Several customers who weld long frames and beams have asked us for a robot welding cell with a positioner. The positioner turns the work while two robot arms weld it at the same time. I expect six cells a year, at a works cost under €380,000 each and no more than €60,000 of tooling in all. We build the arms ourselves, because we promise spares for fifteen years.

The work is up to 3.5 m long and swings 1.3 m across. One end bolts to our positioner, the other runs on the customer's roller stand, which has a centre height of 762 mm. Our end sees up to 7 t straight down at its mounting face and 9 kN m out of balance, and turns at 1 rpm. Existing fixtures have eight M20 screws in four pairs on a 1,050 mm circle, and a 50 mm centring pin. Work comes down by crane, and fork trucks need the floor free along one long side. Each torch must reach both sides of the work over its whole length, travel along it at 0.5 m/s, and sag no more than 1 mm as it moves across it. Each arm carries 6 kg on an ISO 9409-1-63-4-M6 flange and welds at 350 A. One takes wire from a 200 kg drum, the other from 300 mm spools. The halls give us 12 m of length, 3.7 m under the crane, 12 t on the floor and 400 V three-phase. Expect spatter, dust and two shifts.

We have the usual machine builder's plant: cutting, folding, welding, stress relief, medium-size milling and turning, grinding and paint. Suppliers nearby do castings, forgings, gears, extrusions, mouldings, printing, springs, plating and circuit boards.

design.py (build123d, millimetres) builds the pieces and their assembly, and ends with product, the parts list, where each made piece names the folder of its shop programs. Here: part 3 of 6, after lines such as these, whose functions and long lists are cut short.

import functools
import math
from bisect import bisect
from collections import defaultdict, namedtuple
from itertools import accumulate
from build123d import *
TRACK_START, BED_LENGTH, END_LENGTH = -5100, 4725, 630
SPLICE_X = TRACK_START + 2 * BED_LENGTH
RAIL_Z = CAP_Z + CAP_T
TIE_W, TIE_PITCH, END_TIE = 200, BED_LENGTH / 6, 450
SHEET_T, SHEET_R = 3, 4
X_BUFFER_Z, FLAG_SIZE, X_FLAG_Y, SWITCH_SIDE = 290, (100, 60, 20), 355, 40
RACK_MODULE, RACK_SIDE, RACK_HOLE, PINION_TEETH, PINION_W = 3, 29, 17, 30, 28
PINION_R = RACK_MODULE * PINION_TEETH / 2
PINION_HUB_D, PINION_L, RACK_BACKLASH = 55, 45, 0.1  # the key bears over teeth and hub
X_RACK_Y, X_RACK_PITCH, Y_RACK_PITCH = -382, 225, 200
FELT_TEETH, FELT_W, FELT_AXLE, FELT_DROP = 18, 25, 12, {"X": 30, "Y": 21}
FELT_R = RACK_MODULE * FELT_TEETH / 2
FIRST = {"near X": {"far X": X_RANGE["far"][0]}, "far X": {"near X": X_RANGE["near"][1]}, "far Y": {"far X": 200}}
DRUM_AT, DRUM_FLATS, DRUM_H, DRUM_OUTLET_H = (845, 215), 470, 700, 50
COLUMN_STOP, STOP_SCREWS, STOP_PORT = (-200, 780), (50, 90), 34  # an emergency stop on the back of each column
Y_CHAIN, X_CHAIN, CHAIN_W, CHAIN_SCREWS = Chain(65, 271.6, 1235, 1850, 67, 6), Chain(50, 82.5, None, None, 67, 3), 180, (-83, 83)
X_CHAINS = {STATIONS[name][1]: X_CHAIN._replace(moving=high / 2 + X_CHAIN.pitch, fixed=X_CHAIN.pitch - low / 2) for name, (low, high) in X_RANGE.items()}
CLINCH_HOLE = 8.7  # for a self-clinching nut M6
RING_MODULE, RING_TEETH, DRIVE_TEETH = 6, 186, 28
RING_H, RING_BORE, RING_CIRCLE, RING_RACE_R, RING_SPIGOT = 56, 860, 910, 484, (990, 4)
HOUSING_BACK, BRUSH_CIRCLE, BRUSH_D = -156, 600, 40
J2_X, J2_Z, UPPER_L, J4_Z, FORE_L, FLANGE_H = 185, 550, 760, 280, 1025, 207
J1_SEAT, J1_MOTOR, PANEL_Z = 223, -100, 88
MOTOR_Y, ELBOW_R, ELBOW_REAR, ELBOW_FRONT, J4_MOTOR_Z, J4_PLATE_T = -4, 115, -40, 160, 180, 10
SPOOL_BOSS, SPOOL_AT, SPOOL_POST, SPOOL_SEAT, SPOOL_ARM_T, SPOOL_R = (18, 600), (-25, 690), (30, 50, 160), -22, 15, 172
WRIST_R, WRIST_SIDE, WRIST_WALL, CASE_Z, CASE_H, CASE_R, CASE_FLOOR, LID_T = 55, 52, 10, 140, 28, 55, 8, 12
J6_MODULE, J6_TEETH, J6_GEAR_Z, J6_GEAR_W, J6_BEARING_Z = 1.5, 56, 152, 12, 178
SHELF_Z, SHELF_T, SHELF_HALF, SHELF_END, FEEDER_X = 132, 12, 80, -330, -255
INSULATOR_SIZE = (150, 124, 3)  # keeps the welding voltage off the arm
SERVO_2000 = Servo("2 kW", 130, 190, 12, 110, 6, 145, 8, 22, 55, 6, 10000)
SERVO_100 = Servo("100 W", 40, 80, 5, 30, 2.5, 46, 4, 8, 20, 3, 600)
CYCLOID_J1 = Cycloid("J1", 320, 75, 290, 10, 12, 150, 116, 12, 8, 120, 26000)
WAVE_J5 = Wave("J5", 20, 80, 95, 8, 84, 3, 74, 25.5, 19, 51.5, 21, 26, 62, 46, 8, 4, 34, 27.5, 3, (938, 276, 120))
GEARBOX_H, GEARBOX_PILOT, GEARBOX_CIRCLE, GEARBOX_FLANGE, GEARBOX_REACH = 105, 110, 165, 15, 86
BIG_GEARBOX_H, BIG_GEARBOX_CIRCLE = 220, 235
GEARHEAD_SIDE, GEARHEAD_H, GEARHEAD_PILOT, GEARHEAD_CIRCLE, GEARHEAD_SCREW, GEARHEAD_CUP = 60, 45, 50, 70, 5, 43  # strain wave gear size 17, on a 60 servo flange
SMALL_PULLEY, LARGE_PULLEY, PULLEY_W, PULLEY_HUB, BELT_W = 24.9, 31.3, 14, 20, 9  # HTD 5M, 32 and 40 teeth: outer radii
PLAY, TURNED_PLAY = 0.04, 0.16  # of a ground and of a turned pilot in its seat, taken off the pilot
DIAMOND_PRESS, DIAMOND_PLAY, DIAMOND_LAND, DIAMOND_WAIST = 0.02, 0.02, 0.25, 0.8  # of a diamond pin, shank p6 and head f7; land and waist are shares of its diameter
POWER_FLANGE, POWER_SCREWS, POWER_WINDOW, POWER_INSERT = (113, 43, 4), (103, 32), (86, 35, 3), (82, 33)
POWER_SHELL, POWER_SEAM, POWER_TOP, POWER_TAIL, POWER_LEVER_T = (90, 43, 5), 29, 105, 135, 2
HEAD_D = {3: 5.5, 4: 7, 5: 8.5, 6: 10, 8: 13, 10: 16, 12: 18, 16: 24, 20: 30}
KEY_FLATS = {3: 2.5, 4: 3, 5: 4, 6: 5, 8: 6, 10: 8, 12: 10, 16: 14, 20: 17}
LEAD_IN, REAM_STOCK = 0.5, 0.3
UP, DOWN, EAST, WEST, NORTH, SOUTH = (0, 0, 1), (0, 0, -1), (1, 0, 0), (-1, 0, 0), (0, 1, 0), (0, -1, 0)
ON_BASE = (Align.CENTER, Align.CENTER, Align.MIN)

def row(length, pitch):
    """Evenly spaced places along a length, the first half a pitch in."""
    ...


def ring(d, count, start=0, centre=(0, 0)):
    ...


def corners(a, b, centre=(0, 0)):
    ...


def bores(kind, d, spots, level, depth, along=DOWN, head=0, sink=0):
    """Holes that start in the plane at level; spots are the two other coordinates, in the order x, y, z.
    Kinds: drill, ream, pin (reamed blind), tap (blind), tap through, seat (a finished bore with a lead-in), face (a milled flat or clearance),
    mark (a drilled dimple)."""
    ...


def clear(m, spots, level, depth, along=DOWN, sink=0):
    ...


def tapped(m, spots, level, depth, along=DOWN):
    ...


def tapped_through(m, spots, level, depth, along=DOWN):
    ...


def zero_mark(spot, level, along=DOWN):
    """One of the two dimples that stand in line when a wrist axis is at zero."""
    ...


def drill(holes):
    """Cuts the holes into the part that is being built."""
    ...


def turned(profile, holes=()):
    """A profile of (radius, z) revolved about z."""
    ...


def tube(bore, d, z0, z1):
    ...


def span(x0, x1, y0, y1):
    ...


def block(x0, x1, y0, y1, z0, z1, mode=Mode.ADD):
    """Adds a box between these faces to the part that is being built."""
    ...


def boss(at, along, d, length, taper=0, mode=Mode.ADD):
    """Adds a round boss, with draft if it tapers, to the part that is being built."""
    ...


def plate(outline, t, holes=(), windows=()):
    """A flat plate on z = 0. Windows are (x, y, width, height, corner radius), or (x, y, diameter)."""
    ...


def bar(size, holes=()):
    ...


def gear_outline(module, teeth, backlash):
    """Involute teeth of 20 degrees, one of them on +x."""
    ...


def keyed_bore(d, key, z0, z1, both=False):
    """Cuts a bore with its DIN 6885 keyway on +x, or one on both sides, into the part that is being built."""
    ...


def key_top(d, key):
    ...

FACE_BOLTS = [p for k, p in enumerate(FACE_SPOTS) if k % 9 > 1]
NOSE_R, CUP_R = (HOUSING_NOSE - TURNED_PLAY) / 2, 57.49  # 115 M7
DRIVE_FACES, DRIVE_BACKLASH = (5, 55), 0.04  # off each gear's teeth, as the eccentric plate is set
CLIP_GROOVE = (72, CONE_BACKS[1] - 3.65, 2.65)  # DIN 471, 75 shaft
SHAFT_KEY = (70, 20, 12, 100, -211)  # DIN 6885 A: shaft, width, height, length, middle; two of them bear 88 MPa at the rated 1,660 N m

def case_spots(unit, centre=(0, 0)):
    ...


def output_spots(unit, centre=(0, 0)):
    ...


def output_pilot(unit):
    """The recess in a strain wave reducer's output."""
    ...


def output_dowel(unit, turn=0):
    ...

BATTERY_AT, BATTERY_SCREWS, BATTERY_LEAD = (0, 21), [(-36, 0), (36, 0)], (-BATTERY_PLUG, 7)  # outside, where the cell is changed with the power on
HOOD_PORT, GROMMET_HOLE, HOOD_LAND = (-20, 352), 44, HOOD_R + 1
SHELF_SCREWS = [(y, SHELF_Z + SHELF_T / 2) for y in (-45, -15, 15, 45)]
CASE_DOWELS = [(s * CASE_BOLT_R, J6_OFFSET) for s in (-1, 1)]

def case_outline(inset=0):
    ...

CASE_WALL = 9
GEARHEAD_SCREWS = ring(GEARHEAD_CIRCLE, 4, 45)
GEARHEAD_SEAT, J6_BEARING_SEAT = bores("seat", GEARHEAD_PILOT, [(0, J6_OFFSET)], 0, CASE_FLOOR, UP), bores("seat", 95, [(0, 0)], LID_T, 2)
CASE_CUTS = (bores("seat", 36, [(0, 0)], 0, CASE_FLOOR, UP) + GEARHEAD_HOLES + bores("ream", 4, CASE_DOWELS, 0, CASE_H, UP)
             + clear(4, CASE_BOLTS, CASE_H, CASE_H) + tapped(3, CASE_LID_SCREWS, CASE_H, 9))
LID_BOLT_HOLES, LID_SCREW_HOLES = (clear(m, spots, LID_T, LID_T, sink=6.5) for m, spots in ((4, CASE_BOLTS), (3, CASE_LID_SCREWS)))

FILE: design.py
LID_CUTS = (bores("face", 72, [(0, 0)], LID_T, LID_T) + LID_BOLT_HOLES + LID_SCREW_HOLES + bores("ream", 4, CASE_DOWELS, LID_T, LID_T)
            + tapped_through(4, ring(83, 8, 11.25), LID_T - 2, LID_T - 2) + zero_mark((0, CASE_R - 3), LID_T))


def make_gear_case():
    with BuildPart() as case:
        extrude(case_outline(), amount=CASE_H)
        extrude(Pos(0, 0, CASE_FLOOR) * case_outline(CASE_WALL), amount=CASE_H, mode=Mode.SUBTRACT)
        drill(GEARHEAD_SEAT + CASE_CUTS)
    return case.part


def make_gear_case_lid():
    with BuildPart() as lid:
        extrude(case_outline(), amount=LID_T)
        drill(J6_BEARING_SEAT + LID_CUTS)
    return lid.part

J6_BACKLASH, J6_HUB, CABLE_BORE = 0.04, J6_BEARING_Z - J6_GEAR_Z, 28
J6_WHEEL_HUB = [(17, J6_HUB + 3), (17.49, J6_HUB + 2.5), (17.49, J6_HUB), (28, J6_HUB), (28, J6_GEAR_W)]
J6_WHEEL_HOLES = clear(4, ring(45, 4), 0, J6_HUB, UP, sink=4)
J6_PINION_BORE = (12, 4)


def make_j6_wheel():
    with BuildPart() as wheel:
        extrude(gear_outline(J6_MODULE, J6_TEETH, J6_BACKLASH), amount=J6_GEAR_W, dir=UP)
        add(turned([(0, J6_HUB + 3), *J6_WHEEL_HUB, (0, J6_GEAR_W)]))
        drill(bores("seat", CABLE_BORE, [(0, 0)], 0, J6_HUB + 3, UP) + J6_WHEEL_HOLES)
    return wheel.part


# The pinion is split: four springs turn its loose half against the wheel's other flanks with 4 N m, so that the mesh has no play
SCISSOR_W, SCISSOR_HUB, SCISSOR_CIRCLE, SCISSOR_POCKET = 5, 20, 52, (9.2, 17, 1.5)
SCISSOR_SPRING = {"wire": 1, "outer": 6, "active_coils": 8, "free_length": 20, "fitted_length": 16}
SCISSOR_DEPTH, SCISSOR_TURNS = SCISSOR_SPRING["outer"] / 2 + 0.05, (45, 135, 225, 315)


def spring_pockets(way):
    """Those of one half; they are longer than the springs toward way, so that each end of a spring bears on one half only."""
    with BuildSketch() as pockets:
        with Locations(*[Rot(0, 0, turn) * Pos(SCISSOR_CIRCLE / 2, way * (SCISSOR_POCKET[1] - SCISSOR_SPRING["fitted_length"]) / 2) for turn in SCISSOR_TURNS]):
            RectangleRounded(*SCISSOR_POCKET)
    return pockets.sketch


def make_j6_pinion():
    with BuildPart() as pinion:
        extrude(Pos(0, 0, SCISSOR_W) * gear_outline(J6_MODULE, J6_TEETH, J6_BACKLASH), amount=J6_GEAR_W - SCISSOR_W, dir=UP)
        boss((0, 0, 0), UP, SCISSOR_HUB - PLAY, SCISSOR_W)
        extrude(Pos(0, 0, SCISSOR_W) * spring_pockets(1), amount=SCISSOR_DEPTH, mode=Mode.SUBTRACT)
        keyed_bore(*J6_PINION_BORE, 0, J6_GEAR_W)
        boss((0, 0, 0), UP, J6_PINION_BORE[0] + 2 * LEAD_IN, LEAD_IN, 45, Mode.SUBTRACT)
    return pinion.part


def make_j6_scissor_gear():
    with BuildPart() as gear:
        extrude(Pos(0, 0, SCISSOR_W) * gear_outline(J6_MODULE, J6_TEETH, J6_BACKLASH), amount=SCISSOR_W - 0.1, dir=DOWN)
        extrude(Pos(0, 0, SCISSOR_W) * spring_pockets(-1), amount=-SCISSOR_DEPTH, mode=Mode.SUBTRACT)
        drill(bores("seat", SCISSOR_HUB, [(0, 0)], SCISSOR_W, SCISSOR_W))
    return gear.part


TOOL_T = FLANGE_H - J6_BEARING_Z - 15
TOOL_D, TOOL_CIRCLE, TOOL_PILOT, TOOL_PILOT_DEPTH = 80, 63, 40, 6  # ISO 9409-1-63-4-M6
TOOL_OUTSIDE = [(17, -3), (17.49, -2.5), (17.49, 0), (28, 0), (28, 2), (TOOL_D / 2, 2), (TOOL_D / 2, TOOL_T)]
TOOL_INSIDE = [(TOOL_PILOT / 2 + LEAD_IN, TOOL_T), (TOOL_PILOT / 2, TOOL_T - LEAD_IN), (TOOL_PILOT / 2, TOOL_T - TOOL_PILOT_DEPTH), (CABLE_BORE / 2, TOOL_T - TOOL_PILOT_DEPTH), (CABLE_BORE / 2, -3)]
TOOL_SCREWS, TOOL_DOWEL = ring(TOOL_CIRCLE, 4, 45), ring(TOOL_CIRCLE, 1)
TOOL_HOLES = clear(4, ring(45, 4, 45), TOOL_T, TOOL_T, sink=TOOL_PILOT_DEPTH + 4)
TOOL_THREADS = tapped_through(6, TOOL_SCREWS, TOOL_T, TOOL_T - 2) + bores("ream", 6, TOOL_DOWEL, TOOL_T, TOOL_T - 2)
TOOL_MARK = zero_mark((0, TOOL_T - 6), TOOL_D / 2, SOUTH)


def make_tool_flange():
    return turned(TOOL_OUTSIDE + TOOL_INSIDE, TOOL_HOLES + TOOL_THREADS + TOOL_MARK)


SHELF_FRONT = ELBOW_REAR - J4_PLATE_T
FEEDER_SCREWS = corners(110, 80, (FEEDER_X, 0))
SHIELD_SCREWS = [(x, SHELF_T / 2) for x in (-80, -155, -230, -305)]
SHELF_FEEDER_HOLES = bores("drill", 11, FEEDER_SCREWS, 0, SHELF_T, UP)
INSULATOR_HOLES = bores("drill", 11, [(x - FEEDER_X, y) for x, y in FEEDER_SCREWS], INSULATOR_SIZE[2], INSULATOR_SIZE[2])
SHELF_THREADS = tapped(6, [(y, SHELF_T / 2) for y, _ in SHELF_SCREWS], SHELF_FRONT, 16, WEST) + tapped(5, SHIELD_SCREWS, SHELF_HALF, 12, SOUTH)
SHIELD_HOLES = clear(5, SHIELD_SCREWS, 0, SHEET_T, UP)
SHIELD_PORT = (-120, 60)


def make_feeder_shelf():
    return plate(span(SHELF_END, SHELF_FRONT, -SHELF_HALF, SHELF_HALF), SHELF_T, SHELF_FEEDER_HOLES + SHELF_THREADS)


def make_feeder_insulator():
    return bar(INSULATOR_SIZE, INSULATOR_HOLES)


def make_feeder_shield():
    outline = [(SHELF_FRONT - 8, -6), (SHELF_FRONT - 8, 215), (-215, 215), (-275, 110), (SHELF_END, SHELF_T), (SHELF_END, -6), (-122, -115), (-122, -6)]
    return plate(outline, SHEET_T, SHIELD_HOLES, [(*SHIELD_PORT, GROMMET_HOLE)])


# ======== Standard parts and bought units

def make_cap_screw(m, length):
    with BuildPart() as screw:
        add(turned([(0, -length), (m / 2, -length), (m / 2, 0), (HEAD_D[m] / 2, 0), (HEAD_D[m] / 2, m), (0, m)]))
        with BuildSketch(Plane.XY.offset(m)):
            RegularPolygon(KEY_FLATS[m] / 2, 6, major_radius=False)
        extrude(amount=-m / 2, mode=Mode.SUBTRACT)
    return screw.part


def make_button_screw(m, length):
    r, h = {4: (3.8, 2.2), 5: (4.75, 2.75), 6: (5.25, 3.3)}[m]
    with BuildPart() as screw:
        add(turned([(0, -length), (m / 2, -length), (m / 2, 0), (r, 0), (r, 0.3 * h), (0.5 * r, h), (0, h)]))
        with BuildSketch(Plane.XY.offset(h)):
            RegularPolygon(0.32 * m, 6, major_radius=False)
        extrude(amount=-0.6 * h, mode=Mode.SUBTRACT)
    return screw.part


def hexagon(flats, z0, z1):
    with BuildSketch(Plane.XY.offset(z0)) as head:
        RegularPolygon(flats / 2, 6, major_radius=False)
    extrude(head.sketch, amount=z1 - z0)


def make_hex_bolt(m, length):
    with BuildPart() as bolt:
        hexagon(HEAD_D[m], 0, 0.625 * m)
        boss((0, 0, 0), DOWN, m, length)
    return bolt.part


def make_nut(m, height):
    with BuildPart() as nut:
        hexagon(HEAD_D[m], 0, height)
        Hole(m / 2)
    return nut.part


def make_clinch_nut():
    return turned([(3, -0.9), (CLINCH_HOLE / 2, -0.9), (CLINCH_HOLE / 2, 0), (5.5, 0), (5.5, 4), (3, 4)])


def make_set_screw(m, length):
    with BuildPart() as screw:
        boss((0, 0, 0), DOWN, m, length)
        with BuildSketch():
            RegularPolygon(m / 4, 6, major_radius=False)
        extrude(amount=-0.6 * m, mode=Mode.SUBTRACT)
    return screw.part


def make_floor_anchor(grip):
    # Stud, washer and nut; the 170 mm that are bonded into the concrete are left off
    with BuildPart() as anchor:
        boss((0, 0, -grip), UP, 20, grip + 26)
        boss((0, 0, 0), UP, 37, 3)
        hexagon(30, 3, 21)
    return anchor.part


def make_dowel(d, length):
    r, lead = d / 2, d / 8
    return turned([(0, 0), (r - 0.3 * lead, 0), (r, lead), (r, length - lead), (r - 0.3 * lead, length), (0, length)])


def make_diamond_pin(d, length, z0, z1):
    """Relieved toward x from z0 to z1: beside a spigot or a round dowel, it sets only the joint's angle."""
    with BuildPart() as pin:
        add(make_dowel(d + DIAMOND_PRESS, length))
        with BuildSketch(Plane.XY.offset(z0)):
            Circle(d)
            with BuildSketch(mode=Mode.SUBTRACT):
                Circle((d - DIAMOND_PLAY) / 2)
                half = [(DIAMOND_LAND * d / 2, -d / 2), (DIAMOND_WAIST * d / 2, 0), (DIAMOND_LAND * d / 2, d / 2)]
                Polygon(*half, *[(-x, -y) for x, y in half], align=None, mode=Mode.INTERSECT)
        extrude(amount=z1 - z0, mode=Mode.SUBTRACT)
    return pin.part


def make_washer(bore, d, t):
    return turned(tube(bore, d, 0, t))


def make_key(width, height, length):
    with BuildPart() as key:
        with BuildSketch():
            SlotOverall(length, width)
        extrude(amount=height)
    return key.part


def make_circlip():
    with BuildPart() as clip:
        add(turned(tube(CLIP_GROOVE[0], 88, 0, 2.5)))
        block(-50, 0, -2, 2, 0, 2.5, Mode.SUBTRACT)
    return clip.part


STANDOFF_THREAD = tapped_through(3, [(0, 0)], 10, 7)


def make_standoff():
    with BuildPart() as post:
        hexagon(5.5, 0, 10)
        boss((0, 0, 0), DOWN, 3, 5)
        drill(STANDOFF_THREAD)
    return post.part


def make_cable_gland():
    with BuildPart() as gland:
        add(turned([(0, -10), (10, -10), (10, 0), (20, 0), (20, 26), (12, 36), (6, 36), (6, 33), (0, 33)]))
        hexagon(44, 0, 7)
    return gland.part


def make_grommet():
    return turned([(18, -2), (23.5, -2), (23.5, 0), (22, 0), (22, SHEET_T), (25, SHEET_T), (25, SHEET_T + 2), (18, SHEET_T + 2)])


def make_cable_bush(hole, bore):
    """Lines a hole 10 deep, and has a collar on z = 0."""
    return turned([(bore / 2, -10), (hole / 2, -10), (hole / 2, 0), (hole / 2 + 2, 0), (hole / 2 + 2, 2), (bore / 2, 2)])


TAG_END = (21.8, 0, 2.8)


def make_earth_tag():
    with BuildPart() as tag:
        boss((0, 0, 0), UP, 9.5, 1)
        block(0, 10, -2.5, 2.5, 0, 1)
        Hole(2.65)
        boss(TAG_END, WEST, 6.7, 13.5)
        boss(TAG_END, WEST, 5.2, 11, mode=Mode.SUBTRACT)
    return tag.part


SQUARE_NUT_THREAD = tapped_through(5, [(0, 0)], 4, 4)


def make_square_nut():
    return bar((8, 8, 4), SQUARE_NUT_THREAD)


def make_buffer(d, height, m, stud):
    return turned([(0, -stud), (m / 2, -stud), (m / 2, 0), (d / 2, 0), (d / 2, height - 3), (d / 2 - 3, height), (0, height)])


def rail_section(guide, play):
    w, n, h = guide.width / 2 + play, guide.width * 0.37 + play, guide.height
    half = [(w, -play), (w, h * 0.45), (n, h * 0.58), (n, h * 0.68), (w, h * 0.8), (w, h + play)]
    with BuildSketch(Plane.YZ) as profile:
        Polygon(*half, *[(-y, z) for y, z in half[::-1]], align=None)
    return profile.sketch


def rail_holes(guide, length):
    return clear(guide.screw, [(x, 0) for x in row(length, guide.pitch)], guide.height, guide.height, sink=guide.sink)


def make_rail(guide, length):
    # The track's rails come in matched lengths of up to 4 m that are butted; each line is one piece here
    with BuildPart() as rail:
        extrude(rail_section(guide, 0), amount=length, dir=EAST)
        drill(rail_holes(guide, length))
    return rail.part


def block_threads(guide):
    return tapped_through(guide.thread, corners(guide.holes_x, guide.holes_y), guide.total, guide.flange)


def make_guide_block(guide):
    with BuildPart() as runner:
        block(-guide.steel / 2, guide.steel / 2, -guide.block_w / 2, guide.block_w / 2, guide.total - guide.flange, guide.total)
        block(-guide.length / 2, guide.length / 2, -guide.body_w / 2, guide.body_w / 2, guide.total * 0.16, guide.total - 2)
        extrude(rail_section(guide, 0.1), amount=guide.length, both=True, mode=Mode.SUBTRACT)
        drill(block_threads(guide))
    return runner.part


def rack_holes(length, pitch):
    return clear(8, [(x, -RACK_HOLE) for x in row(length, pitch)], RACK_SIDE, RACK_SIDE, sink=9)


def make_rack(length, pitch):
    """Along x, with its pitch line on y = 0 and its teeth toward +y."""
    # Racks come in lengths of up to 2 m that are butted with a gauge rack; each line is one piece here
    m, step, flank = RACK_MODULE, math.pi * RACK_MODULE, math.tan(math.radians(20))
    teeth = [((k + 0.5) * step + side * (step / 4 - y * flank), y) for k in range(int(length / step)) for side, y in ((-1, -1.25 * m), (-1, m), (1, m), (1, -1.25 * m))]
    return plate([(0, -1.25 * m), (0, m - RACK_SIDE), (length, m - RACK_SIDE), (length, -1.25 * m), *teeth[::-1]], RACK_SIDE, rack_holes(length, pitch))


def make_rack_pinion():
    with BuildPart() as pinion:
        extrude(gear_outline(RACK_MODULE, PINION_TEETH, RACK_BACKLASH), amount=PINION_W, dir=UP)
        boss((0, 0, 0), UP, PINION_HUB_D, PINION_L)
        keyed_bore(32, 10, 0, PINION_L)
    return pinion.part


def make_felt_pinion():
    with BuildPart() as pinion:
        extrude(gear_outline(RACK_MODULE, FELT_TEETH, 1), amount=FELT_W, dir=UP)
        Hole(FELT_AXLE / 2 + 0.05)
    return pinion.part


def make_felt_axle(drop, stud):
    """The grease comes in at the end of its stud; the bore for it is left off."""
    r, end = FELT_AXLE / 2, -drop - FELT_W - 0.2
    return turned([(0, stud), (5, stud), (5, 0), (10, 0), (10, 0.2 - drop), (r, 0.2 - drop), (r, end), (10, end), (10, end - 3), (0, end - 3)])


def keyed_shaft(d, key, z0, z1):
    """Adds a shaft end with its key on +x to the part that is being built."""
    boss((0, 0, z0), UP, d - 0.02, z1 - z0)
    block(0, key_top(d, key), -key / 2, key / 2, z0 + 2, z1 - 2)


def servo_section(servo, z0, z1, diagonal):
    with BuildSketch(Plane.XY.offset(z0)) as frame:
        Rectangle(servo.side, servo.side)
        Rectangle(diagonal, diagonal, rotation=45, mode=Mode.INTERSECT)
    extrude(frame.sketch, amount=z1 - z0)


def servo_holes(servo):
    return clear(servo.screw, ring(servo.circle, 4, 45), servo.flange, servo.flange)


def servo_levels(servo):
    """Where the stator ends and the brake begins, and where the encoder begins."""
    return round(0.62 * servo.length), round(0.85 * servo.length)


def servo_plugs(servo):
    """Where the power and brake cable and the encoder cable enter, both from +x."""
    brake, encoder = servo_levels(servo)
    return (0.66 * servo.side, 0, brake - 0.16 * servo.side), (0.45 * servo.side, 0, (encoder + servo.length) / 2)


def make_servo_stator(servo):
    brake, _ = servo_levels(servo)
    with BuildPart() as stator:
        servo_section(servo, 0, servo.flange, servo.circle + 2 * servo.screw)
        servo_section(servo, servo.flange, brake, servo.circle - HEAD_D[servo.screw] - 2)
        boss((0, 0, 0), DOWN, servo.pilot - PLAY, servo.spigot)
        block(0, servo_plugs(servo)[0][0], -0.15 * servo.side, 0.15 * servo.side, brake - 0.3 * servo.side, brake - 0.02 * servo.side)
        boss((0, 0, servo.flange), UP, servo.side / 2 + 1, brake - servo.flange - 4, mode=Mode.SUBTRACT)
        Hole(servo.shaft / 2 + 0.05)
        drill(servo_holes(servo))
    return stator.part


def make_servo_rotor(servo):
    brake, encoder = servo_levels(servo)
    with BuildPart() as rotor:
        keyed_shaft(servo.shaft, servo.key, -servo.reach, -0.35 * servo.reach)
        boss((0, 0, -0.35 * servo.reach), UP, servo.shaft, 0.35 * servo.reach + encoder + 5)
        boss((0, 0, servo.flange + 0.2), UP, servo.side / 2, brake - servo.flange - 4.4)  # the magnets
        boss((0, 0, brake + 0.3), UP, 0.6 * servo.side, 4)  # the brake's disc
    return rotor.part


def make_servo_brake(servo):
    brake, encoder = servo_levels(servo)
    with BuildPart() as coil:
        servo_section(servo, brake, encoder, servo.circle - HEAD_D[servo.screw] - 4)
        chamfer(coil.edges().group_by(Axis.Z)[-1], servo.side / 25)
        boss((0, 0, brake), UP, 0.6 * servo.side + 2, 4.6, mode=Mode.SUBTRACT)
        boss((0, 0, brake), UP, servo.shaft + 2, encoder - brake, mode=Mode.SUBTRACT)
    return coil.part


def make_servo_encoder(servo):
    _, encoder = servo_levels(servo)
    x, _, z = servo_plugs(servo)[1]
    with BuildPart() as cap:
        boss((0, 0, encoder), UP, 0.55 * servo.side, servo.length - encoder, 4)
        boss((0, 0, z), EAST, 0.14 * servo.side, x)
        boss((0, 0, encoder), UP, servo.shaft + 1, 6, mode=Mode.SUBTRACT)
    return cap.part


def make_input_shaft(servo, d, z0, z1):
    """The reducer's sun gear or wave generator, keyed on the motor's shaft."""
    with BuildPart() as sleeve:
        boss((0, 0, z0), UP, d, z1 - z0)
        keyed_bore(servo.shaft, servo.key, z0, z1)
    return sleeve.part


def race(r, z, depth):
    """The vee of a reducer's or ring's main bearing, on a profile that rises."""
    return [(r, z - depth), (r + depth, z), (r, z + depth)]


def cycloid_case_threads(unit):
    return tapped(unit.screw, case_spots(unit), 0, 24, UP)


def cycloid_output_holes(unit):
    if unit is CYCLOID_J1:
        return clear(unit.out_screw, output_spots(unit), 2, unit.height - 2, UP, sink=20)
    return tapped(unit.out_screw, output_spots(unit), unit.height, 24)


def make_cycloid_case(unit):
    r, bore, top = (unit.d - PLAY) / 2, unit.out_d / 2 + 0.1, unit.height - 6
    profile = [(bore, 0), *race(bore, top - 10, 4), (bore, top), (r - 12, top), (r - 2, top - 10), (r - 2, 32), (r, 30), (r, 1), (r - 1, 0)]
    offset_input = bores("drill", 48.2, [(J1_MOTOR, 0)], 0, 50, UP) if unit is CYCLOID_J1 else []
    return turned(profile, cycloid_case_threads(unit) + offset_input)


def make_cycloid_output(unit):
    r, bore = (unit.out_d - PLAY) / 2, 30 if unit is CYCLOID_J1 else 20.1
    return turned([(bore, 2), (r, 2), *race(r, unit.height - 16, 4), (r, unit.height - 0.5), (r - 0.5, unit.height), (bore, unit.height)], cycloid_output_holes(unit))


def wave_holes(unit):
    return bores("drill", unit.screw + 0.5, ring(unit.circle, 12), unit.flange, unit.flange)


def wave_input_end(unit):
    return unit.out_z + 1 - unit.length


def wave_output_threads(unit):
    return tapped_through(unit.out_screw, output_spots(unit), unit.out_z, 2 * unit.out_screw + 1)


def wave_input_threads(unit):
    return tapped_through(unit.in_screw, ring(unit.in_circle, 6), wave_input_end(unit), 4.5, UP)


def make_wave_housing(unit):
    with BuildPart() as case:
        boss((0, 0, -unit.depth), UP, unit.body, unit.depth + unit.out_z - 1)
        chamfer(case.edges().filter_by(GeomType.CIRCLE), 0.8)
        boss((0, 0, 0), UP, unit.d, unit.flange)
        add(turned(tube(unit.body - 0.8, unit.body + 2, -0.8 * unit.depth, 0.5 - 0.8 * unit.depth)), mode=Mode.SUBTRACT)  # joint of the input cover
        drill(wave_holes(unit) + bores("face", 0.07 * unit.body, ring(0.86 * unit.body, 6, 30), -unit.depth, 2, UP))
        boss((0, 0, 2), UP, unit.out_d + 0.9, unit.out_z, mode=Mode.SUBTRACT)  # the output turns in here, on its rollers
        Hole(unit.shaft / 2 + 0.45)
    return case.part


def make_wave_output(unit):
    with BuildPart() as output:
        boss((0, 0, 2.3), UP, unit.out_d, unit.out_z - 2.3)
        chamfer(output.edges().filter_by(GeomType.CIRCLE), 0.5)
        drill(wave_output_threads(unit) + bores("seat", output_pilot(unit), [(0, 0)], unit.out_z, 2) + bores("ream", 4, output_dowel(unit), unit.out_z, 6))
        Hole(unit.shaft / 2 + 0.45)
    return output.part


def make_wave_generator(unit):
    low = wave_input_end(unit)
    with BuildPart() as shaft:
        boss((0, 0, low), UP, unit.shaft, unit.length)
        boss((0, 0, low), UP, unit.in_d, -unit.depth - 0.4 - low)
        drill(wave_input_threads(unit))
        Hole(unit.bore / 2)
        chamfer(shaft.faces().sort_by(Axis.Z)[-1].edges(), 0.5)
    return shaft.part


def motor_threads(servo, level):
    return tapped(servo.screw, ring(servo.circle, 4, 45), level, 2 * servo.screw)


GEARBOX_HOLES = clear(10, ring(GEARBOX_CIRCLE, 4), GEARBOX_FLANGE, GEARBOX_FLANGE)
GEARBOX_END_THREAD = tapped(10, [(0, 0)], 0.5 - GEARBOX_REACH, 22, UP)


def make_gearbox_case():
    top, pilot = GEARBOX_H, (GEARBOX_PILOT - PLAY) / 2
    with BuildPart() as case:
        add(turned([(0, -40), (35, -40), (35, -20), (pilot - 1, -20), (pilot, -19), (pilot, 0), (95, 0), (95, GEARBOX_FLANGE), (58, GEARBOX_FLANGE), (58, top - 24), (0, top - 24)]))
        servo_section(SERVO_2000, top - 24, top, 165)
        add(turned([(0, -40), (20.1, -40), (20.1, 9.8), (41, 9.8), (41, 40.2), (20.1, 40.2), (20.1, 85.2), (15, 85.2), (15, top - 7), (55, top - 7), (55, top), (0, top)]), mode=Mode.SUBTRACT)
        drill(GEARBOX_HOLES + motor_threads(SERVO_2000, top))
    return case.part


def make_gearbox_output():
    shoulder = PINION_L - GEARBOX_REACH
    with BuildPart() as carrier:
        add(turned([(0, shoulder), (20, shoulder), (20, 10), (40, 10), (40, 40), (0, 40)]))
        keyed_shaft(32, 10, 0.5 - GEARBOX_REACH, shoulder)
        drill(GEARBOX_END_THREAD)
    return carrier.part


BIG_GEARBOX_HOLES = clear(12, ring(BIG_GEARBOX_CIRCLE, 8), 18, 18)


def make_big_gearbox_case():
    top, pilot = BIG_GEARBOX_H, CUP_R - PLAY / 2
    return turned([(50.1, -6), (pilot, -6), (pilot, 0), (130, 0), (130, 18), (105, 18), (105, 130), (88, 140), (88, top), (55, top), (55, top - 7), (15, top - 7), (15, 200.2), (20.1, 200.2),
                   (20.1, 120.2), (81, 120.2), (81, 29.8), (50.1, 29.8)], BIG_GEARBOX_HOLES + motor_threads(SERVO_2000, top))


def make_big_gearbox_output():
    with BuildPart() as carrier:
        add(turned([(0, 0), (50, 0), (50, 30), (80, 30), (80, 120), (0, 120)]))
        keyed_bore(*SHAFT_KEY[:2], 0, 110, both=True)
    return carrier.part


GEARHEAD_THREADS = tapped(GEARHEAD_SCREW, GEARHEAD_SCREWS, 0, 9, UP) + motor_threads(SERVO_100, GEARHEAD_H)
GEARHEAD_REACH = J6_GEAR_Z + J6_GEAR_W - CASE_Z
GEARHEAD_END_THREAD = tapped(4, [(0, 0)], 0.3 - GEARHEAD_REACH, 9, UP)


def make_gearhead_case():
    top, room = GEARHEAD_H, GEARHEAD_CUP / 2 + 1
    with BuildPart() as case:
        Box(GEARHEAD_SIDE, GEARHEAD_SIDE, top, align=ON_BASE)
        boss((0, 0, 0), DOWN, GEARHEAD_PILOT - PLAY, 5)
        add(turned([(0, -5), (8.1, -5), (8.1, 3.8), (room, 3.8), (room, 20.2), (8.1, 20.2), (8.1, 37.7), (6, 37.7), (6, top - 3), (15, top - 3), (15, top), (0, top)]), mode=Mode.SUBTRACT)
        drill(GEARHEAD_THREADS)
    return case.part


def make_gearhead_output():
    shoulder = J6_GEAR_W - GEARHEAD_REACH
    with BuildPart() as carrier:
        add(turned([(0, shoulder), (8, shoulder), (8, 4), (GEARHEAD_CUP / 2, 4), (GEARHEAD_CUP / 2, 20), (0, 20)]))
        keyed_shaft(*J6_PINION_BORE, 0.3 - GEARHEAD_REACH, shoulder)
        drill(GEARHEAD_END_THREAD)
    return carrier.part


def pulley_rim(r, z):
    return [(r + 3, z), (r + 3, z + 1.5), (r, z + 1.5), (r, z + PULLEY_W - 1.5), (r + 3, z + PULLEY_W - 1.5), (r + 3, z + PULLEY_W)]


def set_screw_thread(bore):
    return tapped_through(5, [(0, PULLEY_HUB / 2)], -bore / 2 - 9, 10, EAST)


def make_hub_pulley(r, bore, key=0):
    with BuildPart() as pulley:
        add(turned([(bore / 2 + 0.01, 0), (bore / 2 + 9, 0), (bore / 2 + 9, PULLEY_HUB), *pulley_rim(r, PULLEY_HUB), (bore / 2 + 0.01, PULLEY_HUB + PULLEY_W)], set_screw_thread(bore)))
        if key:
            keyed_bore(bore, key, 0, PULLEY_HUB + PULLEY_W)
    return pulley.part


J5_PULLEY_HOLES = clear(WAVE_J5.in_screw, ring(WAVE_J5.in_circle, 6), 5, 5)
J5_REGISTER = (WAVE_J5.in_d / 2 + 0.01, 2)  # centres the pulley on the wave generator's flange: radius and depth


def make_j5_pulley():
    r, depth = J5_REGISTER
    return turned([(10.5, 0), (r, 0), (r, -depth), (20, -depth), (20, 0.5), *pulley_rim(SMALL_PULLEY, 0.5), (20, PULLEY_W + 0.5), (20, 5), (10.5, 5)], J5_PULLEY_HOLES)


def wrap(r0, r1, centres, height):
    """The solid that two wheels on the x axis and their tangents enclose."""
    c = (r0 - r1) / centres
    s = math.sqrt(1 - c * c)
    with BuildPart() as hull:
        with BuildSketch():
            with BuildLine():
                first = ThreePointArc((r0 * c, r0 * s), (-r0, 0), (r0 * c, -r0 * s))
                second = ThreePointArc((centres + r1 * c, -r1 * s), (centres + r1, 0), (centres + r1 * c, r1 * s))
                Line(first @ 1, second @ 0)
                Line(second @ 1, first @ 0)
            make_face()
        extrude(amount=height)
    return hull.part


def make_belt(r0, r1, centres):
    # The teeth of belts and pulleys are left off
    with BuildPart() as belt:
        add(wrap(r0 + 2, r1 + 2, centres, BELT_W))
        add(wrap(r0 + 0.03, r1 + 0.03, centres, BELT_W), mode=Mode.SUBTRACT)
    return belt.part


def make_inner_ring(bore, d, width, holes=()):
    r = (bore + d) / 4 - 1
    return turned([(bore / 2, 0), (r, 0), *race(r, width / 2, width / 5), (r, width), (bore / 2, width)], holes)


def make_outer_ring(bore, d, width, holes=()):
    r = (bore + d) / 4 - 0.9
    return turned([(d / 2, 0), (r, 0), *race(r, width / 2, width / 5), (r, width), (d / 2, width)], holes)


TUBE_BEARING, J6_BEARING = (35, 47, 7), (35, 95, 15)
J6_INNER_THREADS = tapped_through(4, ring(45, 8), 15, 15)
J6_OUTER_HOLES = clear(4, ring(83, 8, 11.25), 15, 15, sink=4.4)
RING_HOLES = clear(16, ring(RING_CIRCLE, 24, 7.5), 48, 48, sink=17)
RING_THREADS = tapped(16, FACE_BOLTS, RING_H, 32)


def make_slewing_inner_ring():
    return turned([(RING_BORE / 2, 0), (RING_RACE_R, 0), *race(RING_RACE_R, 28, 12), (RING_RACE_R, 48), (RING_BORE / 2, 48)], RING_HOLES)


def make_slewing_gear_ring():
    r, (spigot, rise) = RING_RACE_R + 0.15, RING_SPIGOT
    with BuildPart() as gear:
        extrude(Pos(0, 0, 8) * gear_outline(RING_MODULE, RING_TEETH, DRIVE_BACKLASH), amount=RING_H - 8, dir=UP)
        boss((0, 0, RING_H), UP, spigot - TURNED_PLAY, rise)
        add(turned([(0, 0), (r, 0), *race(r, 28, 12), (r, RING_H + rise), (0, RING_H + rise)]), mode=Mode.SUBTRACT)
        drill(RING_THREADS)
    return gear.part


def make_bolt_sleeve(m, hole, length, collar, t):
    bore, r = m / 2 + 0.2, hole / 2 - 0.1
    return turned([(bore, -length), (r, -length), (r, 0), (collar / 2, 0), (collar / 2, t), (bore, t)])


def make_earth_brush():
    return turned([(0, 0), (BRUSH_D / 2, 0), (BRUSH_D / 2, 49), (BRUSH_D / 2 - 1, 50), (0, 50)])


def towed_end_threads(chain):
    return tapped(8, [(-chain.moving, y) for y in CHAIN_SCREWS], chain.radius + chain.height / 2 + chain.pad, 22)


def fixed_end_holes(chain):
    return clear(6, [(-chain.fixed, y) for y in CHAIN_SCREWS], chain.height / 2 - chain.radius, chain.height)


# A boom chain's fixed end is screwed to its tray and its bend rolls at half speed; here it is one rigid shape that rides with its towed end
Y_CHAIN_THREADS = towed_end_threads(Y_CHAIN) + tapped_through(8, [(-Y_CHAIN.fixed, y) for y in CHAIN_SCREWS], -Y_CHAIN.radius - Y_CHAIN.height / 2, Y_CHAIN.height, UP)


def make_energy_chain(chain, holes):
    """Its bend lies about the y axis toward +x, the towed run above."""
    h, r, w = chain.height, chain.radius, CHAIN_W / 2
    count = round(math.pi * r / chain.pitch)
    links = [Location((-x, side * r), 0) for side, run in ((1, chain.moving - 40), (-1, chain.fixed - 40)) for x in row(run, chain.pitch)]
    links += [Location(ring(2 * r, 1, a - 90)[0], a) for a in row(180, 180 / count)]
    with BuildSketch() as band:
        Circle(r + h / 2)
        Circle(r - h / 2, mode=Mode.SUBTRACT)
        Rectangle(2 * r, 4 * r, align=(Align.MIN, Align.CENTER), mode=Mode.INTERSECT)
        for z, run in ((r, chain.moving), (-r, chain.fixed)):
            with Locations((-run / 2, z)):
                Rectangle(run, h)
    across = lambda outline, y0, y1: Solid.extrude(Plane.XZ.offset(-y0) * outline, (0, y1 - y0, 0))
    strands = [across(band.face(), side * (w - 14), side * (w - 4)) for side in (-1, 1)]
    cheeks = [across(link * Face.make_rect(0.7 * chain.pitch, h - 12), side * (w - 4), side * w) for link in links for side in (-1, 1)]
    stays = [across(link * Pos(0, side * (h / 2 - 7.5)) * Face.make_rect(22, 5), 14 - w, w - 14) for link in links for side in (-1, 1)]
    with BuildPart() as part:
        for run, z, pad, web in ((chain.moving, r, chain.pad, 5), (chain.fixed, -r, 0, 0)):
            block(-run - 50, -run + 20, -w, w, z - h / 2, z + h / 2 + pad)
            block(-run - 50, -run + 20, 14 - w, w - 14, z - h / 2 + web, z + h / 2 - web, Mode.SUBTRACT)
        add(strands)
        drill(holes)
        add(cheeks + stays, clean=False)
    return part.part


def make_track_chain(side, keep):
    """The towed run, which is screwed to the carriage, or the fixed run with the bend, which is screwed to the trough."""
    # It is one chain, whose bend rolls at half speed and never passes the fixed end; here its two runs are rigid and slide past each other
    chain = X_CHAINS[side]
    with BuildPart() as run:
        add(make_energy_chain(chain, towed_end_threads(chain) + fixed_end_holes(chain)), clean=False)
        split(bisect_by=Plane.XY.offset(chain.radius - chain.height / 2 - (keep == Keep.BOTTOM)), keep=keep)
    return run.part


EAR_HOLES = clear(6, [(-30, 0), (30, 0)], 8, 8)


def make_limit_switch(height):
    with BuildPart() as switch:
        add(bar((76, SWITCH_SIDE, 8), EAR_HOLES))
        Box(SWITCH_SIDE, SWITCH_SIDE, height, align=ON_BASE)
    return switch.part


GREASE_OUTLETS = [(x, 24 * way, 24, (0, way, 0)) for way in (-1, 1) for x in (-12, 12)] + [(12, 0, 49, UP)]


def make_grease_distributor():
    with BuildPart() as valve:
        add(bar((76, 30, 8), EAR_HOLES))
        block(-22, 22, -15, 15, 8, 40)
        for *at, way in GREASE_OUTLETS:
            boss(at, -Vector(way), 10, 10)
        boss((-12, 0, 40), UP, 7, 12)  # the nipple
    return valve.part


JUNCTION_H = 200
JUNCTION_HOLES = clear(8, corners(250, 120), 4, 4)


def make_junction_box():
    with BuildPart() as box:
        block(-110, 110, -80, 70, 0, JUNCTION_H)
        block(-106, 106, 70, 80, 6, JUNCTION_H - 4)
        add(bar((276, 150, 4), JUNCTION_HOLES))
    return box.part


SOCKET_BACK = 16


def socket_holes(port):
    return clear(4, corners(port.screws, port.screws), 4, 4)


def coupling_ring(port):
    return tapped_through(port.shell, [(0, 0)], 10, 16, UP)


def make_socket(port):
    with BuildPart() as socket:
        add(bar((port.flange, port.flange, 4), socket_holes(port)))
        boss((0, 0, -SOCKET_BACK), UP, port.shell, SOCKET_BACK + 26)
    return socket.part


def make_plug(port):
    r, nut = port.shell / 2, port.ring / 2
    return turned([(0, 26), (r, 26), (r, 10), (nut, 10), (nut, 38), (nut - 3, 40), (nut - 3, 0.76 * port.length), (0.7 * nut, 0.84 * port.length), (0.7 * nut, port.length), (0, port.length)])


POWER_HOLES = clear(4, corners(*POWER_SCREWS), POWER_FLANGE[2], POWER_FLANGE[2])


def make_arm_motor_socket():
    """The bulkhead housing with its modules, and the lever that locks the hood."""
    end, (length, width) = POWER_SHELL[0] / 2, POWER_INSERT
    with BuildPart() as socket:
        add(bar(POWER_FLANGE, POWER_HOLES))
        with BuildSketch():
            RectangleRounded(*POWER_SHELL)
        extrude(amount=POWER_SEAM)
        block(-length / 2, length / 2, -width / 2, width / 2, -SOCKET_BACK, 0)
        with BuildSketch(Plane.YZ.offset(end), Plane.YZ.offset(-end - POWER_LEVER_T)):
            Polygon((8, 8), (8, 46), (-40, 46), (-40, 34), (-8, 8), align=None)
        extrude(amount=POWER_LEVER_T)
        boss((-end, -34, 40), EAST, 10, 2 * end)
    return socket.part


def make_arm_motor_plug():
    with BuildPart() as hood:
        with BuildSketch(Plane.XY.offset(POWER_SEAM)):
            RectangleRounded(*POWER_SHELL)
        extrude(amount=POWER_TOP - POWER_SEAM)
        chamfer(hood.edges().group_by(Axis.Z)[-1], 1)
        hexagon(40, POWER_TOP, POWER_TOP + 8)
        boss((0, 0, POWER_TOP), UP, 38, POWER_TAIL - POWER_TOP, 6)  # the gland's cap
    return hood.part


GAS_COUPLING_L, GAS_NIPPLE = 45, 22


def make_gas_coupling():
    with BuildPart() as coupling:
        add(turned([(0, -GAS_NIPPLE), (4, -GAS_NIPPLE), (4, -8), (6, -8), (6, 0), (8, 0), (8, 30), (5, 32), (5, GAS_COUPLING_L), (0, GAS_COUPLING_L)]))
        hexagon(17, 0, 7)
    return coupling.part


BATTERY_HOLES = clear(4, BATTERY_SCREWS, 4, 4)


def make_battery_box():
    with BuildPart() as box:
        block(-31, 31, -17, 17, 0, 34)
        fillet(box.edges().filter_by(Axis.X).group_by(Axis.Z)[-1], 8)
        add(bar((84, 34, 4), BATTERY_HOLES))
    return box.part


STOP_BUTTON_HOLES = clear(4, corners(*STOP_SCREWS), 4, 4)


def make_stop_station():
    with BuildPart() as box:
        add(bar((72, 104, 4), STOP_BUTTON_HOLES))
        block(-36, 36, -36, 36, 4, 55)
    return box.part


def make_stop_button():
    return turned([(0, 55), (12, 55), (12, 72), (20, 72), (20, 80), (14, 85), (0, 85)])


def make_wire_drum():
    with BuildPart() as drum:
        with BuildSketch():
            RegularPolygon(DRUM_FLATS / 2 - 3, 8, major_radius=False, rotation=22.5)
        extrude(amount=DRUM_H - 50)
        with BuildSketch(Plane.XY.offset(DRUM_H - 50)):
            RegularPolygon(DRUM_FLATS / 2, 8, major_radius=False, rotation=22.5)
        extrude(amount=50)
        boss((0, 0, DRUM_H), UP, 60, DRUM_OUTLET_H, 20)  # the conduit's coupling
    return drum.part

SPOOL_BACK, SPOOL_DEPTH, SPOOL_SPOUT, SPOOL_FLOOR, AXLE_END = 40, 135, 205, 12, 126
HUB_SEAT = (16, 119)  # takes a D300 spool of EN ISO 544: 300 across, 103 wide, bore 50.5
SPOOL_THREADS = tapped_through(8, ring(30, 2, 60), 0, SPOOL_FLOOR, UP)
SPOOL_KNOB = tapped_through(12, [(0, 0)], AXLE_END, 12)
HUB_THREAD = tapped_through(40, [(0, 0)], HUB_SEAT[1], 10, UP)
SPOOL_LATCH = ring(2 * SPOOL_R + 12, 1, 65)[0]


def make_spool_shell():
    with BuildPart() as shell:
        add(wrap(SPOOL_R, 35, SPOOL_SPOUT, SPOOL_BACK))
        boss((*SPOOL_LATCH, SPOOL_BACK), DOWN, 20, 16)
        with Locations((0, 0, 4)):
            add(wrap(SPOOL_R - 4, 31, SPOOL_SPOUT, SPOOL_BACK), mode=Mode.SUBTRACT)
        add(turned([(0, 0), (45, 0), (45, SPOOL_FLOOR), (8, SPOOL_FLOOR), (8, 100), (14, 100), (14, AXLE_END), (0, AXLE_END)]))  # the axle, with the brake in its head
        drill(SPOOL_THREADS + SPOOL_KNOB)
    return shell.part


def make_spool_hub():
    low, high = HUB_SEAT
    return turned([(8.05, SPOOL_FLOOR), (36, SPOOL_FLOOR), (36, low), (25, low), (25, high), (20, high), (20, high + 10), (15, high + 10), (15, 100), (8.05, 100)])


def make_spool_nut():
    with BuildPart() as nut:
        with BuildSketch(Plane.XY.offset(HUB_SEAT[1])):
            Circle(32)
            for turn in (0, 90):
                SlotOverall(88, 14, rotation=turn)
        extrude(amount=10)
        drill(HUB_THREAD)
    return nut.part


def make_spool_lid():
    with BuildPart() as lid:
        boss((*SPOOL_LATCH, SPOOL_BACK), UP, 20, 24)
        for wall, mode in ((0, Mode.ADD), (3, Mode.SUBTRACT)):
            with BuildPart(mode=mode) as skin:
                with Locations((0, 0, SPOOL_BACK)):
                    add(wrap(SPOOL_R - wall, 35 - wall, SPOOL_SPOUT, SPOOL_DEPTH - SPOOL_BACK - wall))
                fillet(skin.edges().group_by(Axis.Z)[-1], 28 - wall)
        add(turned([(0, AXLE_END - 12), (6, AXLE_END - 12), (6, AXLE_END), (14, AXLE_END), (14, SPOOL_DEPTH - 1), (0, SPOOL_DEPTH - 1)]))
    return lid.part


ROLL_STUDS = tapped_through(6, [(FEEDER_X + x, 60) for x in (-35, 35)], -25, 12, NORTH)
LEVER_STUDS = tapped_through(6, [(FEEDER_X - 75, z) for z in (45, 100)], -25, 12, NORTH)
FEEDER_THREADS = tapped(8, FEEDER_SCREWS, 0, 18, UP) + ROLL_STUDS + LEVER_STUDS
WIRE_H, FEEDER_OUTLET, FEEDER_INLET = J4_Z - SHELF_Z - SHELF_T - INSULATOR_SIZE[2], FEEDER_X + 105, FEEDER_X - 125


def make_feeder_body():
    with BuildPart() as feeder:
        block(FEEDER_X - 90, FEEDER_X + 75, -25, 20, 0, 190)
        fillet(feeder.edges().filter_by(Axis.Y).group_by(Axis.Z)[-1], 25)
        block(FEEDER_X - 75, FEEDER_X + 70, -58, 58, 0, 26)
        boss((FEEDER_X - 105, 38, 95), EAST, 76, 170)  # its motor
        boss((FEEDER_INLET, 0, WIRE_H), EAST, 34, FEEDER_OUTLET - FEEDER_INLET)
        boss((FEEDER_X - 95, -20, 170), UP, 44, 55)  # the gas valve
        drill(FEEDER_THREADS)
    return feeder.part


def studs(holes):
    for h in holes:
        boss(h.at, h.along, h.d, h.depth)


def make_feeder_rolls():
    with BuildPart() as rolls:
        block(FEEDER_X - 55, FEEDER_X + 55, -33, -25, 40, 178)
        block(FEEDER_X - 45, FEEDER_X + 45, -55, -33, 40, 85)
        for x, z in corners(52, 40, (FEEDER_X, WIRE_H)):
            boss((x, -33, z), SOUTH, 38, 18)
        studs(ROLL_STUDS)
    return rolls.part


def make_feeder_lever():
    with BuildPart() as lever:
        block(FEEDER_X - 88, FEEDER_X - 62, -52, -25, 30, 165)
        fillet(lever.edges().filter_by(Axis.Y), 8)
        studs(LEVER_STUDS)
    return lever.part


SENSOR_H, TORCH_BODY, NECK_BEND, NECK_R, NECK_ANGLE, NOZZLE_L = 95, 165, 235, 90, 40, 100
SENSOR_HOLES = clear(6, TOOL_SCREWS, 8, 8)
NOZZLE_PLACE = Pos(NECK_R, 0, NECK_BEND) * Rot(0, NECK_ANGLE, 0) * Pos(-NECK_R, 0, 0)


def make_shock_sensor():
    spigot, r = (TOOL_PILOT - PLAY) / 2, TOOL_D / 2
    flange = [(0, -5), (spigot, -5), (spigot, 0), (r, 0), (r, 8)]
    return turned([*flange, (25, 8), (25, 40), (22, 42), (25, 48), (22, 54), (25, 60), (25, SENSOR_H - 8), (20, SENSOR_H), (0, SENSOR_H)], SENSOR_HOLES + bores("ream", 6, TOOL_DOWEL, 8, 8))


def make_torch_body():
    return turned([(0, SENSOR_H), (18, SENSOR_H), (18, TORCH_BODY - 32), (23, TORCH_BODY - 30), (23, TORCH_BODY - 5), (14, TORCH_BODY), (0, TORCH_BODY)])


def make_torch_neck():
    with BuildPart() as neck:
        boss((0, 0, TORCH_BODY), UP, 18, NECK_BEND - TORCH_BODY)
        with BuildSketch(Plane.XY.offset(NECK_BEND)):
            Circle(9)
        revolve(axis=Axis((NECK_R, 0, NECK_BEND), NORTH), revolution_arc=NECK_ANGLE)
    return neck.part


def make_gas_nozzle():
    return turned([(0, 0), (13, 0), (13, NOZZLE_L - 25), (9, NOZZLE_L), (7.5, NOZZLE_L), (7.5, NOZZLE_L - 25), (3, NOZZLE_L - 25), (3, NOZZLE_L), (0, NOZZLE_L)])


# ======== Putting it together: each copy's place, body, joins and step, in the order of assembly

PLACES, BODIES = defaultdict(list), defaultdict(list)
ORDER, JOINS, JOINTS, STOPS, COUPLES, DRIVES, TOOLS, CABLES, ANCHORED = ([] for _ in range(9))
FLIP = Rot(180, 0, 0)


def facing(origin, z, x=None):
    return Plane(origin, x_dir=x, z_dir=z).location


def join(how, copies, others):
    JOINS.extend([a, b, how] for a in copies for b in others)


class Frame:
    """Coordinates on one body, and the list of steps that its pieces go into. With hand = -1, x is mirrored."""

    def __init__(self, body, place=Location(), steps=ORDER, hand=1):
        self.body, self.place, self.steps, self.hand, self.inner = body, place, steps, hand, Location()

    def at(self, place=Location(), body=None):
        child = Frame(body or self.body, self.place, self.steps, self.hand)
        child.inner = self.inner * place
        return child

    def aside(self):
        """The same frame, for a group that is built on the bench."""
        group = self.at()
        group.steps = []
        return group

    def point(self, *p):
        x, y, z = (self.inner * Pos(*p)).position
        return [round(v, 4) for v in (self.place * Pos(self.hand * x, y, z)).position]

    def way(self, v):
        return [round(c, 7) for c in (Vector(self.point(*(Vector(v) * 1000))) - Vector(self.point(0, 0, 0))).normalized()]

    def copy(self, piece, place=Location(), t=0, body=None):
        """A plate t thick is turned over on the mirrored side."""
        own, over = self.at(place), self.hand < 0 and t > 0
        PLACES[piece].append(facing(own.point(0, 0, t * over), own.way(DOWN if over else UP), own.way(EAST)))
        BODIES[body or self.body].append(f"{piece}-{len(PLACES[piece])}")
        return BODIES[body or self.body][-1]

    def step(self, copies, come, travel):
        self.steps.append({"put": copies, "from": self.way(come), "travel": travel} if self.steps else {"put": copies})
        return copies

    def put(self, piece, *places, come=UP, travel=300, t=0, weld=()):
        copies = self.step([self.copy(piece, p, t) for p in places or [Location()]], come, travel)
        join("weld", copies, weld)
        return copies

    def unit(self, parts, come=UP, travel=300):
        """The parts of one bought unit, each with its body."""
        return self.step([self.copy(piece, *place, body=body) for piece, body, *place in parts], come, travel)

    def take(self, name, group, come=UP, travel=300):
        self.steps.append({"group": name, "steps": group.steps})
        self.step(["@" + name], come, travel)

    def screws(self, piece, holes, lift=0, travel=70):
        out = -Vector(holes[0].along)
        return self.put(piece, *[facing(Vector(h.at) + out * (lift - h.sink), out) for h in holes], come=out, travel=travel)

    def dowels(self, piece, spots, z, into, come=UP):
        join("press", self.put(piece, *[facing((*p, z), UP, (*p, 0)) for p in spots], come=come, travel=60), into)

    def round_by(self, *moves):
        """The last step comes round a corner: its further moves, outward."""
        last = self.steps[-1]
        legs = [Vector(last.pop("from")) * last.pop("travel"), *(Vector(self.way(v)) * Vector(v).length for v in moves)]
        last["path"] = [[round(c, 4) for c in leg] for leg in legs]

    def screws_from_aside(self, piece, holes, travel):
        """One by one, from outside their circle."""
        for h in holes:
            self.screws(piece, [h], travel=travel)
            self.round_by(Vector(*h.at[:2]).normalized() * 60, (0, 400 if h.at[1] > 1 else -400, 0))

    def hinge(self, name, axis=UP, ends=None, kind="hinge", **words):
        """A joint through this frame's origin; gives the same frame on the body that it moves."""
        JOINTS.append({"name": name, "type": kind, "on": self.body, "moves": name, "at": self.point(0, 0, 0), "axis": self.way(axis),
                       **({"range": list(ends)} if ends else {}), **({"after": FIRST[name]} if name in FIRST else {}), **words})
        return self.at(body=name)

    def via(self, *points, spread=0, body=None):
        """Points of a cable, each (x, y, z, direction); in a bundle the cables lie spread off them."""
        return [[body or self.body, self.point(*p[:3]), self.way(p[3]), spread] for p in points]


def fit_servo(mount, servo, name, screw, wall=0):
    """Bolts a servo to the frame's z = 0; gives its stator and rotor. Through a slotted wall, the screws come from the belt's side."""
    mount.hinge(f"{name} rotor")
    parts = mount.unit([(f"Servo {servo.name} {part}", f"{name} rotor" if part == "rotor" else None) for part in ("stator", "rotor", "brake", "encoder")])
    if wall:
        slots = clear(servo.screw, ring(servo.circle, 4, 45), -wall, wall, UP)
        mount.put("Square nut M5", *[Rot(0, 0, 45 + 90 * k) * Pos(servo.circle / 2, 0, servo.flange) for k in range(4)], travel=servo.length + 30)  # the stator keeps them from turning
        mount.screws("Washer M5", slots)
        mount.screws(screw, slots, lift=1)
    else:
        mount.screws(screw, servo_holes(servo), travel=servo.length + 30)
    return parts[:2]


def drive(joint, motor, rated, peak, speed):
    DRIVES.append({"joint": joint, "by": motor, "rated": rated, "peak": peak, "speed": speed, "brake": True})


def hard_stops(joint, ends, between):
    STOPS.extend({"joint": joint, "at": round(end, 2), "between": between} for end in ends)


def geared(follows, leads, ratio, between, **kind):
    COUPLES.append({"follows": follows, "drive": leads, **({"ratio": ratio} if ratio else {}), "between": between, **kind})


def fit_socket(mount, port):
    mount.unit([(port.socket, None), (port.plug, None)], travel=60)
    mount.screws("Screw M4x8", socket_holes(port))


def fit_stop(mount):
    mount.unit([("Stop station", None), ("Stop button", None)], travel=100)
    mount.screws("Screw M4x12", STOP_BUTTON_HOLES)
    return mount


def fit_earth(mount):
    """The protective conductor's own screw, on a spot that is kept free of paint; gives the start of its lead."""
    for z, piece in enumerate(("Washer M5", "Earth tag", "Washer M5", "Button screw M5x8")):
        mount.put(piece, Pos(0, 0, z), travel=30)
    return mount.at(Pos(0, 0, 1)).via((*TAG_END, EAST))


def in_mesh(x, r):
    """The turn of a pinion that stands at x along its rack."""
    step = math.pi * RACK_MODULE
    return Rot(0, 0, math.degrees((step / 2 - x % step) / r))


def fit_felt_pinion(rack, rack_copy, x, height, axis, group):
    """It greases the rack, and is screwed to the group's plate on the bench; placed in the rack's coordinates."""
    mount = rack.at(Pos(x, FELT_R, height))
    mount.steps = group.steps
    place = Pos(0, 0, -FELT_DROP[axis] - FELT_W) * in_mesh(x, FELT_R)
    wheel = mount.at(place).hinge(f"{rack.body} felt")
    _, felt = mount.unit([(f"{axis} felt axle", None), ("Felt pinion", wheel.body, place)], DOWN, 60)
    geared(wheel.body, rack.body, -math.degrees(1 / FELT_R), [felt, *rack_copy])


def fit_rack_drive(name, rack, rack_copy, x, height, servo, axis, ratio, turn):
    """Gearbox, pinion and servo, placed in the rack's coordinates."""
    phase = in_mesh(x, PINION_R)
    mount = rack.at(Pos(x, PINION_R, height))
    bench = mount.aside()
    shaft = bench.hinge(f"{name} pinion").at(phase * Pos(0, 0, -GEARBOX_REACH))
    _, output, sun = bench.unit([(f"{axis} gearbox case", None), (f"{axis} gearbox output", shaft.body, phase), (f"{axis} gearbox sun", f"{name} rotor", Rot(0, 0, turn))])
    pinion = shaft.put("Rack pinion", come=DOWN, travel=60)
    shaft.put("Pinion washer", FLIP, come=DOWN, travel=30)
    shaft.put("Screw M10x20", Pos(0, 0, -4) * FLIP, come=DOWN, travel=40)
    mount.take(f"{name} gearbox", bench)
    mount.screws("Screw M10x35", GEARBOX_HOLES, travel=250)
    seat = mount.at(Pos(0, 0, GEARBOX_H) * Rot(0, 0, turn))
    motor = fit_servo(seat, servo, name, "Screw M8x25")
    geared(shaft.body, name, -math.degrees(1 / PINION_R), pinion + rack_copy)
    geared(f"{name} rotor", shaft.body, ratio, [sun, output], unit=True)
    return motor, seat


X_RACK_PLACE = Pos(TRACK_START, X_RACK_Y, RAIL_Z)
TIES = [TRACK_START + x for x in row(2 * BED_LENGTH, TIE_PITCH)] + [SPLICE_X + END_TIE]
